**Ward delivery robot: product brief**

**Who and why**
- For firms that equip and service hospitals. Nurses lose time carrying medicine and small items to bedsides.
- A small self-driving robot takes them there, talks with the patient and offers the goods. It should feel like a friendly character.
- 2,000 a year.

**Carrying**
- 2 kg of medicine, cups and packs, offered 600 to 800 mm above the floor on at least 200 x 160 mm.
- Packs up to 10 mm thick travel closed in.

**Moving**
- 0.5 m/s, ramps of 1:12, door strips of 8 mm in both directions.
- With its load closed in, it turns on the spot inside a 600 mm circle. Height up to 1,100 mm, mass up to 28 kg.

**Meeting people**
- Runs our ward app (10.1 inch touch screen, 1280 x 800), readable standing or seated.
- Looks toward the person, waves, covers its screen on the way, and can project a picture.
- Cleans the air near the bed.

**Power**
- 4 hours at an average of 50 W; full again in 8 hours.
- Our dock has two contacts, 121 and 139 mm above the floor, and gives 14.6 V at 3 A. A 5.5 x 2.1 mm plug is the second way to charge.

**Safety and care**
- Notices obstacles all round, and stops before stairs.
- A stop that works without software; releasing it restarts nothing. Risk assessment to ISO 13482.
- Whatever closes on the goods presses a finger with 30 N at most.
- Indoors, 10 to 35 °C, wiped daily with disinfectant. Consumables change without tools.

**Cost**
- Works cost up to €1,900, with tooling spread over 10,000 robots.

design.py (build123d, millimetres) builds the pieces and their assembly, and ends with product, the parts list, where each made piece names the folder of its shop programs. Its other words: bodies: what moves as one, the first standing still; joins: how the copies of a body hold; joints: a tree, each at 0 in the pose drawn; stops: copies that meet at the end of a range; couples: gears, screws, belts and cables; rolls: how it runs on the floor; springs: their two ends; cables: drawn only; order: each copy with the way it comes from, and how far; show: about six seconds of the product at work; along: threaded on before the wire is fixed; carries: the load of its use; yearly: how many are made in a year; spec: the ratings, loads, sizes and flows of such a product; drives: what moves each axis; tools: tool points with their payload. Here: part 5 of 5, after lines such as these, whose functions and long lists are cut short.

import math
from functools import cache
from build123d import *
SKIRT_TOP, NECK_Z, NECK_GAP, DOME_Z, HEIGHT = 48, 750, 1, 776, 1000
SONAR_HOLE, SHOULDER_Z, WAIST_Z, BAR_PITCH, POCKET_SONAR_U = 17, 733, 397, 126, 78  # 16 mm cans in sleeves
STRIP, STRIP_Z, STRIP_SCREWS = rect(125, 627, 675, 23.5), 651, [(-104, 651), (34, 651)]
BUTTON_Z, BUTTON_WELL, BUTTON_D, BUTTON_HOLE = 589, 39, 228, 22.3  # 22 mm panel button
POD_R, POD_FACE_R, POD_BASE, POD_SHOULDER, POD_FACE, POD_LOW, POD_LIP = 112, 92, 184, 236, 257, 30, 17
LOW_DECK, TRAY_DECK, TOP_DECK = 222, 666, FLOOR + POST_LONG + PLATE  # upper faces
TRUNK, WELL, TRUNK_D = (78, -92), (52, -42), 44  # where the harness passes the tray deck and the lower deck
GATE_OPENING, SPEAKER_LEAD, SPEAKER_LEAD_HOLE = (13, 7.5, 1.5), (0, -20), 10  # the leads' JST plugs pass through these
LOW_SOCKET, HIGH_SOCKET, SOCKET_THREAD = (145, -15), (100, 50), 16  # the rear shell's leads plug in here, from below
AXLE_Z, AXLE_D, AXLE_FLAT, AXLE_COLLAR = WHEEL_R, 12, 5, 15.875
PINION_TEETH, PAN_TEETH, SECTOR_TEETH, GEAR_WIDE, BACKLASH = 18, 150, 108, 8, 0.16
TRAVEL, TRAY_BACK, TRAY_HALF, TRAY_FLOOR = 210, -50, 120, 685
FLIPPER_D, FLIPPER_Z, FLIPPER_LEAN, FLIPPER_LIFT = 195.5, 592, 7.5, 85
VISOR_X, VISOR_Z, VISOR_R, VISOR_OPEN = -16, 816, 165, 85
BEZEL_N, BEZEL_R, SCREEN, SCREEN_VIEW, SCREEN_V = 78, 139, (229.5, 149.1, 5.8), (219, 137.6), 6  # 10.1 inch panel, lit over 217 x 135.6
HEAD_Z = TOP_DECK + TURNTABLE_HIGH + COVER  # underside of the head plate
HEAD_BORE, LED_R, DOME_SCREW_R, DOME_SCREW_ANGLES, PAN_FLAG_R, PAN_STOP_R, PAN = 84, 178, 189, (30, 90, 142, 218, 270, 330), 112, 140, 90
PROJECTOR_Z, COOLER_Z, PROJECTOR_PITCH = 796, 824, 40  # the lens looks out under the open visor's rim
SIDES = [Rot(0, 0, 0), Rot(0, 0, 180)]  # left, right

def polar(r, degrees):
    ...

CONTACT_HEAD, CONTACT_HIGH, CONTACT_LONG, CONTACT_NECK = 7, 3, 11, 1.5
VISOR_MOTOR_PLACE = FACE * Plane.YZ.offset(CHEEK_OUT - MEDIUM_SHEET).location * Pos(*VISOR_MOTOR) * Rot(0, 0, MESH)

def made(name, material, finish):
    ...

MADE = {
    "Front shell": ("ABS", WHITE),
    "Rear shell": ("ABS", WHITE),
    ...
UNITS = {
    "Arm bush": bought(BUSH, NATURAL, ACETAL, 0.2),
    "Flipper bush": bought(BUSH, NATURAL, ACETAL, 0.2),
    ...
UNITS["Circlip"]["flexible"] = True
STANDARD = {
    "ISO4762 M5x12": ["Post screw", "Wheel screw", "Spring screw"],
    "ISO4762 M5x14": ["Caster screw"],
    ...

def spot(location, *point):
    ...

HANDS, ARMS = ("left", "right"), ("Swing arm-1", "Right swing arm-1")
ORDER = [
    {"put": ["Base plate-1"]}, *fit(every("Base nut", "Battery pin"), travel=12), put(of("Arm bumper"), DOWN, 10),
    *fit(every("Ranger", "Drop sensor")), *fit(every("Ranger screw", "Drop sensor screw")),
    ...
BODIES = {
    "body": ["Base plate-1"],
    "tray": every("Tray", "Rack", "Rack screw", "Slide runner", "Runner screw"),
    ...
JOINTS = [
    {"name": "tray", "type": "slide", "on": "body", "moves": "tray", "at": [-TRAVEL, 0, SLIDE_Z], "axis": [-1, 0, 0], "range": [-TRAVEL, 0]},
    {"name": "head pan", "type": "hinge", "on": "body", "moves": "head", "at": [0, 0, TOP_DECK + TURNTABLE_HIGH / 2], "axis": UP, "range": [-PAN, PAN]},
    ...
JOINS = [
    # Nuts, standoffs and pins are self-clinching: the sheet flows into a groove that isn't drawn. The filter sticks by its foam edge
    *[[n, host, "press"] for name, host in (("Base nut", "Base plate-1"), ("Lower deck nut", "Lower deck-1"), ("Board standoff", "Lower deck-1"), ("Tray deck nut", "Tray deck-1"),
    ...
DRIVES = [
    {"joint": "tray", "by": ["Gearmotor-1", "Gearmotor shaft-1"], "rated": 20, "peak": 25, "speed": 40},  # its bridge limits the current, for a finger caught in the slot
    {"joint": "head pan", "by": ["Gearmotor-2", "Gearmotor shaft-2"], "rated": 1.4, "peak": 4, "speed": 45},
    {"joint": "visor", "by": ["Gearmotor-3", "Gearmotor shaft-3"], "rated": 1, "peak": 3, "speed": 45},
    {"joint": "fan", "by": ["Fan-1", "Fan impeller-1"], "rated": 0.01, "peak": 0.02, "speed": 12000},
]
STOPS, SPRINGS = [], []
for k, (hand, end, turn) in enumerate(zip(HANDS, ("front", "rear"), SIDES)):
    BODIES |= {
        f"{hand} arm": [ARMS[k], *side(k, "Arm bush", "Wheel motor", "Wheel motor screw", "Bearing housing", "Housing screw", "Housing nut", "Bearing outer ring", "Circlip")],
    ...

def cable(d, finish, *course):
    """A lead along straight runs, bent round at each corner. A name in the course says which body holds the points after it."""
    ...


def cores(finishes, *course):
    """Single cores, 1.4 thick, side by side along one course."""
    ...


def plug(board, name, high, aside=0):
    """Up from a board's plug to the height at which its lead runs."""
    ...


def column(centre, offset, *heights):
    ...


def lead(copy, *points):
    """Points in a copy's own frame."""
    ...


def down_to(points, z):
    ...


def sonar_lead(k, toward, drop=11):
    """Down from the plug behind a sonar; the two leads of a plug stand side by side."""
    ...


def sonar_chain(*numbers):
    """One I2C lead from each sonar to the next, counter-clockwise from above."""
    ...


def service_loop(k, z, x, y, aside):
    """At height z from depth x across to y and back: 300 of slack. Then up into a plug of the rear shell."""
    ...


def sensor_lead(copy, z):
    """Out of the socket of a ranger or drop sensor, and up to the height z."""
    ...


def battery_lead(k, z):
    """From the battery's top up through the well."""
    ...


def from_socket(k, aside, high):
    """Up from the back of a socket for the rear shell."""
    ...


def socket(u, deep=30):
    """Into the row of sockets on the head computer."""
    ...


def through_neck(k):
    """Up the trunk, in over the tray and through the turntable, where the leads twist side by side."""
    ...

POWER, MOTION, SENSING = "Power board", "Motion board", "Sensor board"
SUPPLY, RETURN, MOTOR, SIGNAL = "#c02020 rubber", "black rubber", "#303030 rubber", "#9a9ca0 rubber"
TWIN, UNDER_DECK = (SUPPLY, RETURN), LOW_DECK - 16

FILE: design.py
# Rails, at their peaks
#   12.8 V, 16 A    battery, through its protection board, the power board's 20 A fuse, a shunt and the main switch: the 5 V converter, the motion controller
#                   and, by a 4 A fuse, the head's 2.5 A: computer, screen, cameras, projector and light strip
#   12.8 V, 12.5 A  behind the 30 A stop relay: five bridges, the fan and two 6 V converters. A suppressor holds it near 20 V when a hand turns a motor
#   12.8 V, 0.3 A   stop loop, by a 1 A fuse, the two stop buttons in series and a latch relay: the coils of latch, stop relay and both brake relays, and the precharge
#   6 V, 2 x 2.5 A  on the motion board: a 3 A converter for each flipper servo
#   3.3 V, 0.3 A    on the motion board, from ahead of the stop relay: controller, gyro, encoders and light gates, which keep counting through a stop
#   5 V, 1.5 A      on the power board: the sensor board with its controller, sensors and amplifier, and a 3.3 V regulator for the shunt's amplifier
#   14.6 V, 3 A     charge, from the dock contacts or the socket, through a diode each and a fuse to the battery's side of the main switch
# Drivers and inputs
#   Wheel motors (3.5 A peak), head and visor motors (1 A) and tray motor (0.35 A): a DRV8871 each on the motion board; six cores with the encoder
#   Stop buttons: either breaks the stop loop. Latch, stop relay and brake relays drop together, whatever the controller does, and the brake relays short the wheel
#   motors. The latch also drops under 10 V, so that turning motors can't hold it when the supply is lost
#   Reset button, beside the main switch: the only way to pull the latch in. The controller then fills the motor rail through 100 ohm, and switches the
#   low ends of the stop relay's and the brake relays' coils. While it doesn't, the rail is dead and the wheels are braked
#   Status lead: the stop loop, battery volts, amps and temperature, and the volts at dock and socket; the controller holds the relay open while a charging lead is in
#   Tray and head find their zero at the light gates, and the visor where it shuts. The wheels' speed is ramped at 0.5 m/s2, and cut at once for a drop
#   Servos and fan: pulse outputs of the motion board.   Light gates: its inputs
#   Sonars: three I2C chains, at 5 V, to the sensor board.   Rangers, drop sensors, microphones, speakers: a lead each to the sensor board
#   Screen, face sensors, dock camera, projector, cooler and light strip: the head computer, which has a serial line to the motion board
# On each board, leads of different voltages have plugs of different series or pin counts
# Leads end on keyed plugs and are tied to decks and posts; the free halves of the boards' plugs and the ties aren't drawn
CABLES = [
    # Supply
    cable(7, SUPPLY, *battery_lead(0, 312), *plug(POWER, "battery", 312)[::-1]),
    cable(2.5, SIGNAL, *battery_lead(1, 270), *plug(POWER, "thermistor", 270)[::-1]),
    *[cable(3.5, SUPPLY, *down_to(lead("Main switch-1", (3.5 * s, 0, -17), (3.5 * s, 0, -50 - 3 * s)), 290 - 3 * s), *plug(POWER, "switch", 290 - 3 * s, 2 * s)[::-1]) for s in (-1, 1)],
    *cores(TWIN, *lead("Reset button-1", (0, 0, -18), (0, 0, -110)), (66, 25, 346), *plug(POWER, "reset", 346)[::-1]),
    cable(6, SUPPLY, *plug(POWER, "motion", 290), *plug(MOTION, "supply", 290)[::-1]),
    cable(5, SIGNAL, *plug(POWER, "status", 330), *plug(MOTION, "status", 330)[::-1]),
    # The rear shell's leads, each with a service loop, and on from their two sockets
    *[cable(2.5, finish, *down_to(lead(f"Dock contact-{k + 1}", (0, 0, -CONTACT_LONG), (0, 0, -42 + 8 * k)), 156 + 8 * k), *service_loop(1, 156 + 8 * k, 175, -100, 3 * k - 3))
      for k, finish in enumerate((RETURN, SUPPLY))],
    cable(4, SUPPLY, *down_to(lead("Charging socket-1", (0, 0, -13), (0, 0, -48)), 150), *service_loop(1, 150, 165, -108, 4)),
    *[cable(4, SUPPLY, *from_socket(1, 2 * s, 276 + 6 * s), *plug(POWER, name, 276 + 6 * s)[::-1]) for s, name in ((-1, "dock"), (1, "socket"))],
    *cores(TWIN, *lead("Stop button-1", (0, 0, -36), (0, 0, -60)), *service_loop(2, BUTTON_Z, 168, -100, -3)),
    cable(3, SIGNAL, *down_to(lead("Dock camera-1", (0, 0, -20), (0, 0, -62)), 602), *service_loop(2, 602, 161, -90, 0)),
    cable(2.5, SIGNAL, *down_to(sonar_lead(12, 1, 5)[:1], 610), *service_loop(2, 610, 180, -110, 3)),
    *cores(TWIN, *from_socket(2, 3, 700), *column(HIGH_SOCKET, (-32, 3), 700, 340), *plug(POWER, "stop", 340)[::-1]),
    *cores(TWIN, *down_to(lead("Stop button-2", (0, 0, -36), (0, 0, -60)), 360), *plug(POWER, "front stop", 360)[::-1]),
    cable(2.5, SIGNAL, *from_socket(2, 0, 694), *column(HIGH_SOCKET, (-26, 14), 694, 320), *plug(SENSING, "back", 320)[::-1]),
    cable(4, SUPPLY, *plug(POWER, "sensors", 260), *plug(SENSING, "supply", 260)[::-1]),
    cable(3, SIGNAL, *plug(MOTION, "sensors", 256), *plug(SENSING, "motion", 256)[::-1]),
    # Trunk to the head
    cable(4, SUPPLY, *plug(POWER, "head", 340), *column(TRUNK, polar(10, 0), 340), *through_neck(0), *socket(-8, 50)),
    cable(3, SIGNAL, *plug(SENSING, "head", 350), *column(TRUNK, polar(10, 72), 350), *through_neck(1), *socket(-16, 56)),
    cable(3, SIGNAL, *plug(MOTION, "head", 310), *column(TRUNK, polar(10, 216), 310), *through_neck(3), *socket(8, 50)),
    cable(4, MOTOR, *plug(MOTION, "visor", 296), *column(TRUNK, polar(10, 288), 296), *through_neck(4)[:-1], (*polar(10, 288), VISOR_MOTOR_PLACE.position.Z),
          *lead("Gearmotor-3", (0, 0, -92), (0, 0, -62))),
    cable(3, SIGNAL, *from_socket(2, -3, 718), *through_neck(2)[1:], *socket(0, 50)),
    # Motors, gates and fan
    *[cable(5, MOTOR, f"{hand} arm", (0, s * 21, AXLE_Z + 16.5), (0, s * 21, 150), "body", (-60, s * 21, 150), (-60, s * 21, UNDER_DECK), *column(WELL, offset, UNDER_DECK, high),
            *plug(MOTION, f"{hand} wheel", high)[::-1]) for hand, s, offset, high in (("left", -1, (-2, -12), 272), ("right", 1, (-3, 11), 266))],
    cable(4, MOTOR, *down_to(lead("Gearmotor-1", (0, 0, -62), (0, 0, -82)) + [(-130, -30, 570)], 290), *plug(MOTION, "tray", 260)[::-1]),
    cable(4, MOTOR, *lead("Gearmotor-2", (-6, 0, -62), (-6, 0, -150)), *column(TRUNK, (-22, 4), 540, 322), *plug(MOTION, "pan", 322)[::-1]),
    *[cable(2.5, SIGNAL, *lead(f"Light gate-{k}", (0, 0, 0), (0, 0, -25)), *column(TRUNK, (-30 - 4 * k, -14), 635 - 6 * k, 326 + 6 * k), *plug(MOTION, name, 326 + 6 * k)[::-1])
      for k, name in ((1, "tray in"), (2, "tray out"))],
    cable(2.5, SIGNAL, *lead("Light gate-3", (0, 0, 0), (0, 0, -14)), (-40, -70, TOP_DECK - 14), *column(TRUNK, (-14, -2), TOP_DECK - 14, 316), *plug(MOTION, "pan home", 316)[::-1]),
    *[core for k, hand in enumerate(HANDS) for core in cores((SIGNAL, *TWIN), *lead(f"Servo-{k + 1}", (-30.5, 0, -23), (-55, 0, -23)), spot(SIDES[k], 58, -120, 500),
                                                             spot(SIDES[k], 58, -120, 304), *plug(MOTION, f"{hand} servo", 304)[::-1])],
    *cores(TWIN, *down_to(lead("Fan-1", (-40, 55, 25), (-40, 55, 45)), 276), *plug(MOTION, "fan", 276)[::-1]),
    # Sensors and speakers
    cable(2.5, SIGNAL, *sonar_lead(4, -1, 90), (-74, 120, WAIST_Z - 96), *plug(SENSING, "waist", WAIST_Z - 96)[::-1]), *sonar_chain(4, 6, 7, 8, 5),
    cable(2.5, SIGNAL, *sonar_lead(14, -1, 25), (-72, 150, 690), (-72, 150, 312), *plug(SENSING, "shoulder", 312)[::-1]), *sonar_chain(14, 1, 2, 3, 13),
    cable(2.5, SIGNAL, *sonar_lead(12, -1), (150, -125, STRIP_Z - 17), *sonar_lead(9, -1, 40)[::-1]), *sonar_chain(9, 10, 11),
    *[cable(2.5, SIGNAL, *sensor_lead(f"Ranger-{k + 1}", 140), *column((-178, 50 - 11 * k), (0, 0), 180, 258), *plug(SENSING, f"ranger {k + 1}", 258)[::-1]) for k in range(3)],
    *[cable(2.5, SIGNAL, *sensor_lead(f"Drop sensor-{k}", 165), *column((-166, y), (0, 0), 195, high), *plug(SENSING, f"drop {k}", high)[::-1]) for k, y, high in ((1, -30, 266), (3, 100, 258))],
    *[cable(2.5, SIGNAL, *sensor_lead(f"Drop sensor-{k}", UNDER_DECK), *column(WELL, offset, UNDER_DECK, high), *plug(SENSING, f"drop {k}", high)[::-1])
      for k, offset, high in ((2, (9, -9), 298), (4, (7, 12), 284))],
    *[core for k in (1, 2) for core in cores(TWIN, *down_to(lead(f"Speaker-{k}", (*SPEAKER_LEAD, -30), (*SPEAKER_LEAD, -62)), 266 + 8 * k), *plug(SENSING, f"speaker {k}", 266 + 8 * k)[::-1])],
    *[core for k in (1, 2) for core in cores(TWIN, *down_to(lead(f"Microphone-{k}", (0, 0, -10), (0, 0, -72)), 280 + 8 * k), *plug(SENSING, f"microphone {k}", 280 + 8 * k)[::-1])],
    # In the head
    cable(1, "#c08030 plastic", "head", *lead("Screen-1", (16, -55 - SCREEN_V, 0), (16, -55 - SCREEN_V, -32)), *socket(16, 14)),
    cable(3, SIGNAL, "head", *lead("Face sensors-1", (-50, -2, 0), (-50, -2, -18)), (-120, 45, 778), (-60, 36, 778), *socket(-34, 30)),
    *cores(TWIN, "head", *[(*polar(LED_R + 1, 198), HEAD_Z + z) for z in (14.5, 26)], (-60, -40, HEAD_Z + 26), *socket(40, 30)),
    cable(4, MOTOR, "head", *lead("Projector-1", (34, 0, 15), (58, 0, 15)), (20, 50, PROJECTOR_Z + 8), *socket(-25, 45)),
    *cores(TWIN, "head", *lead("Projector cooler-1", (25, 0, 15), (62, 0, 15)), (20, 62, COOLER_Z - 20), *socket(-42, 45)),
]

product = {
    "name": "Ward delivery robot",
    "yearly": 2000,
    "pieces": {**{name: made(name, *MADE[name]) for name in MADE}, **UNITS, **{name: {"bought": size} for size, names in STANDARD.items() for name in names}},
    "bodies": BODIES,
    "joins": JOINS,
    "joints": JOINTS,
    "stops": STOPS,
    "springs": SPRINGS,
    "couples": [
        {"follows": "tray pinion", "drive": "tray", "ratio": 360 / (math.pi * PINION_TEETH), "between": ["Pinion-1", "Rack-1"]},
        {"follows": "head pinion", "drive": "head pan", "ratio": -PAN_TEETH / PINION_TEETH, "between": ["Pinion-2", "Ring gear-1"]},
        {"follows": "visor pinion", "drive": "visor", "ratio": SECTOR_TEETH / PINION_TEETH, "between": ["Pinion-3", "Visor sector-1"]},
    ],
    "drives": DRIVES,
    "tools": [{"on": "Tray-1", "at": [-TRAVEL - 110, 0, TRAY_FLOOR], "payload_kg": 2}],
    "rolls": {"along": [-1, 0, 0], "wheels": [["left wheel", "Tyre-1"], ["right wheel", "Tyre-2"], ["front caster roll", "Caster wheels-1"], ["rear caster roll", "Caster wheels-2"]]},
    "carries": [{"on": ["Tray-1"], "newtons": 20}],
    "cables": CABLES,
    "order": ORDER,
    "show": [
        {"move": {"tray": -TRAVEL}, "seconds": 1},
        {"move": {"roll": 500, "head pan": 50, "fan": 720}, "seconds": 1.5},
        {"move": {"head pan": -45, "left flipper": FLIPPER_LIFT, "right flipper": FLIPPER_LIFT}, "light": True, "seconds": 1.2},
        {"move": {"head pan": 0, "visor": VISOR_OPEN, "left flipper": 30, "right flipper": 30}, "seconds": 1},
        {"move": {"tray": 0, "left flipper": 0, "right flipper": 0}, "seconds": 1.3},
    ],
    "spec": {"grams": 21000, "size": [None, 2 * POD_FACE, HEIGHT], "volts": 12.8, "watts": 50, "run_hours": 4},
}
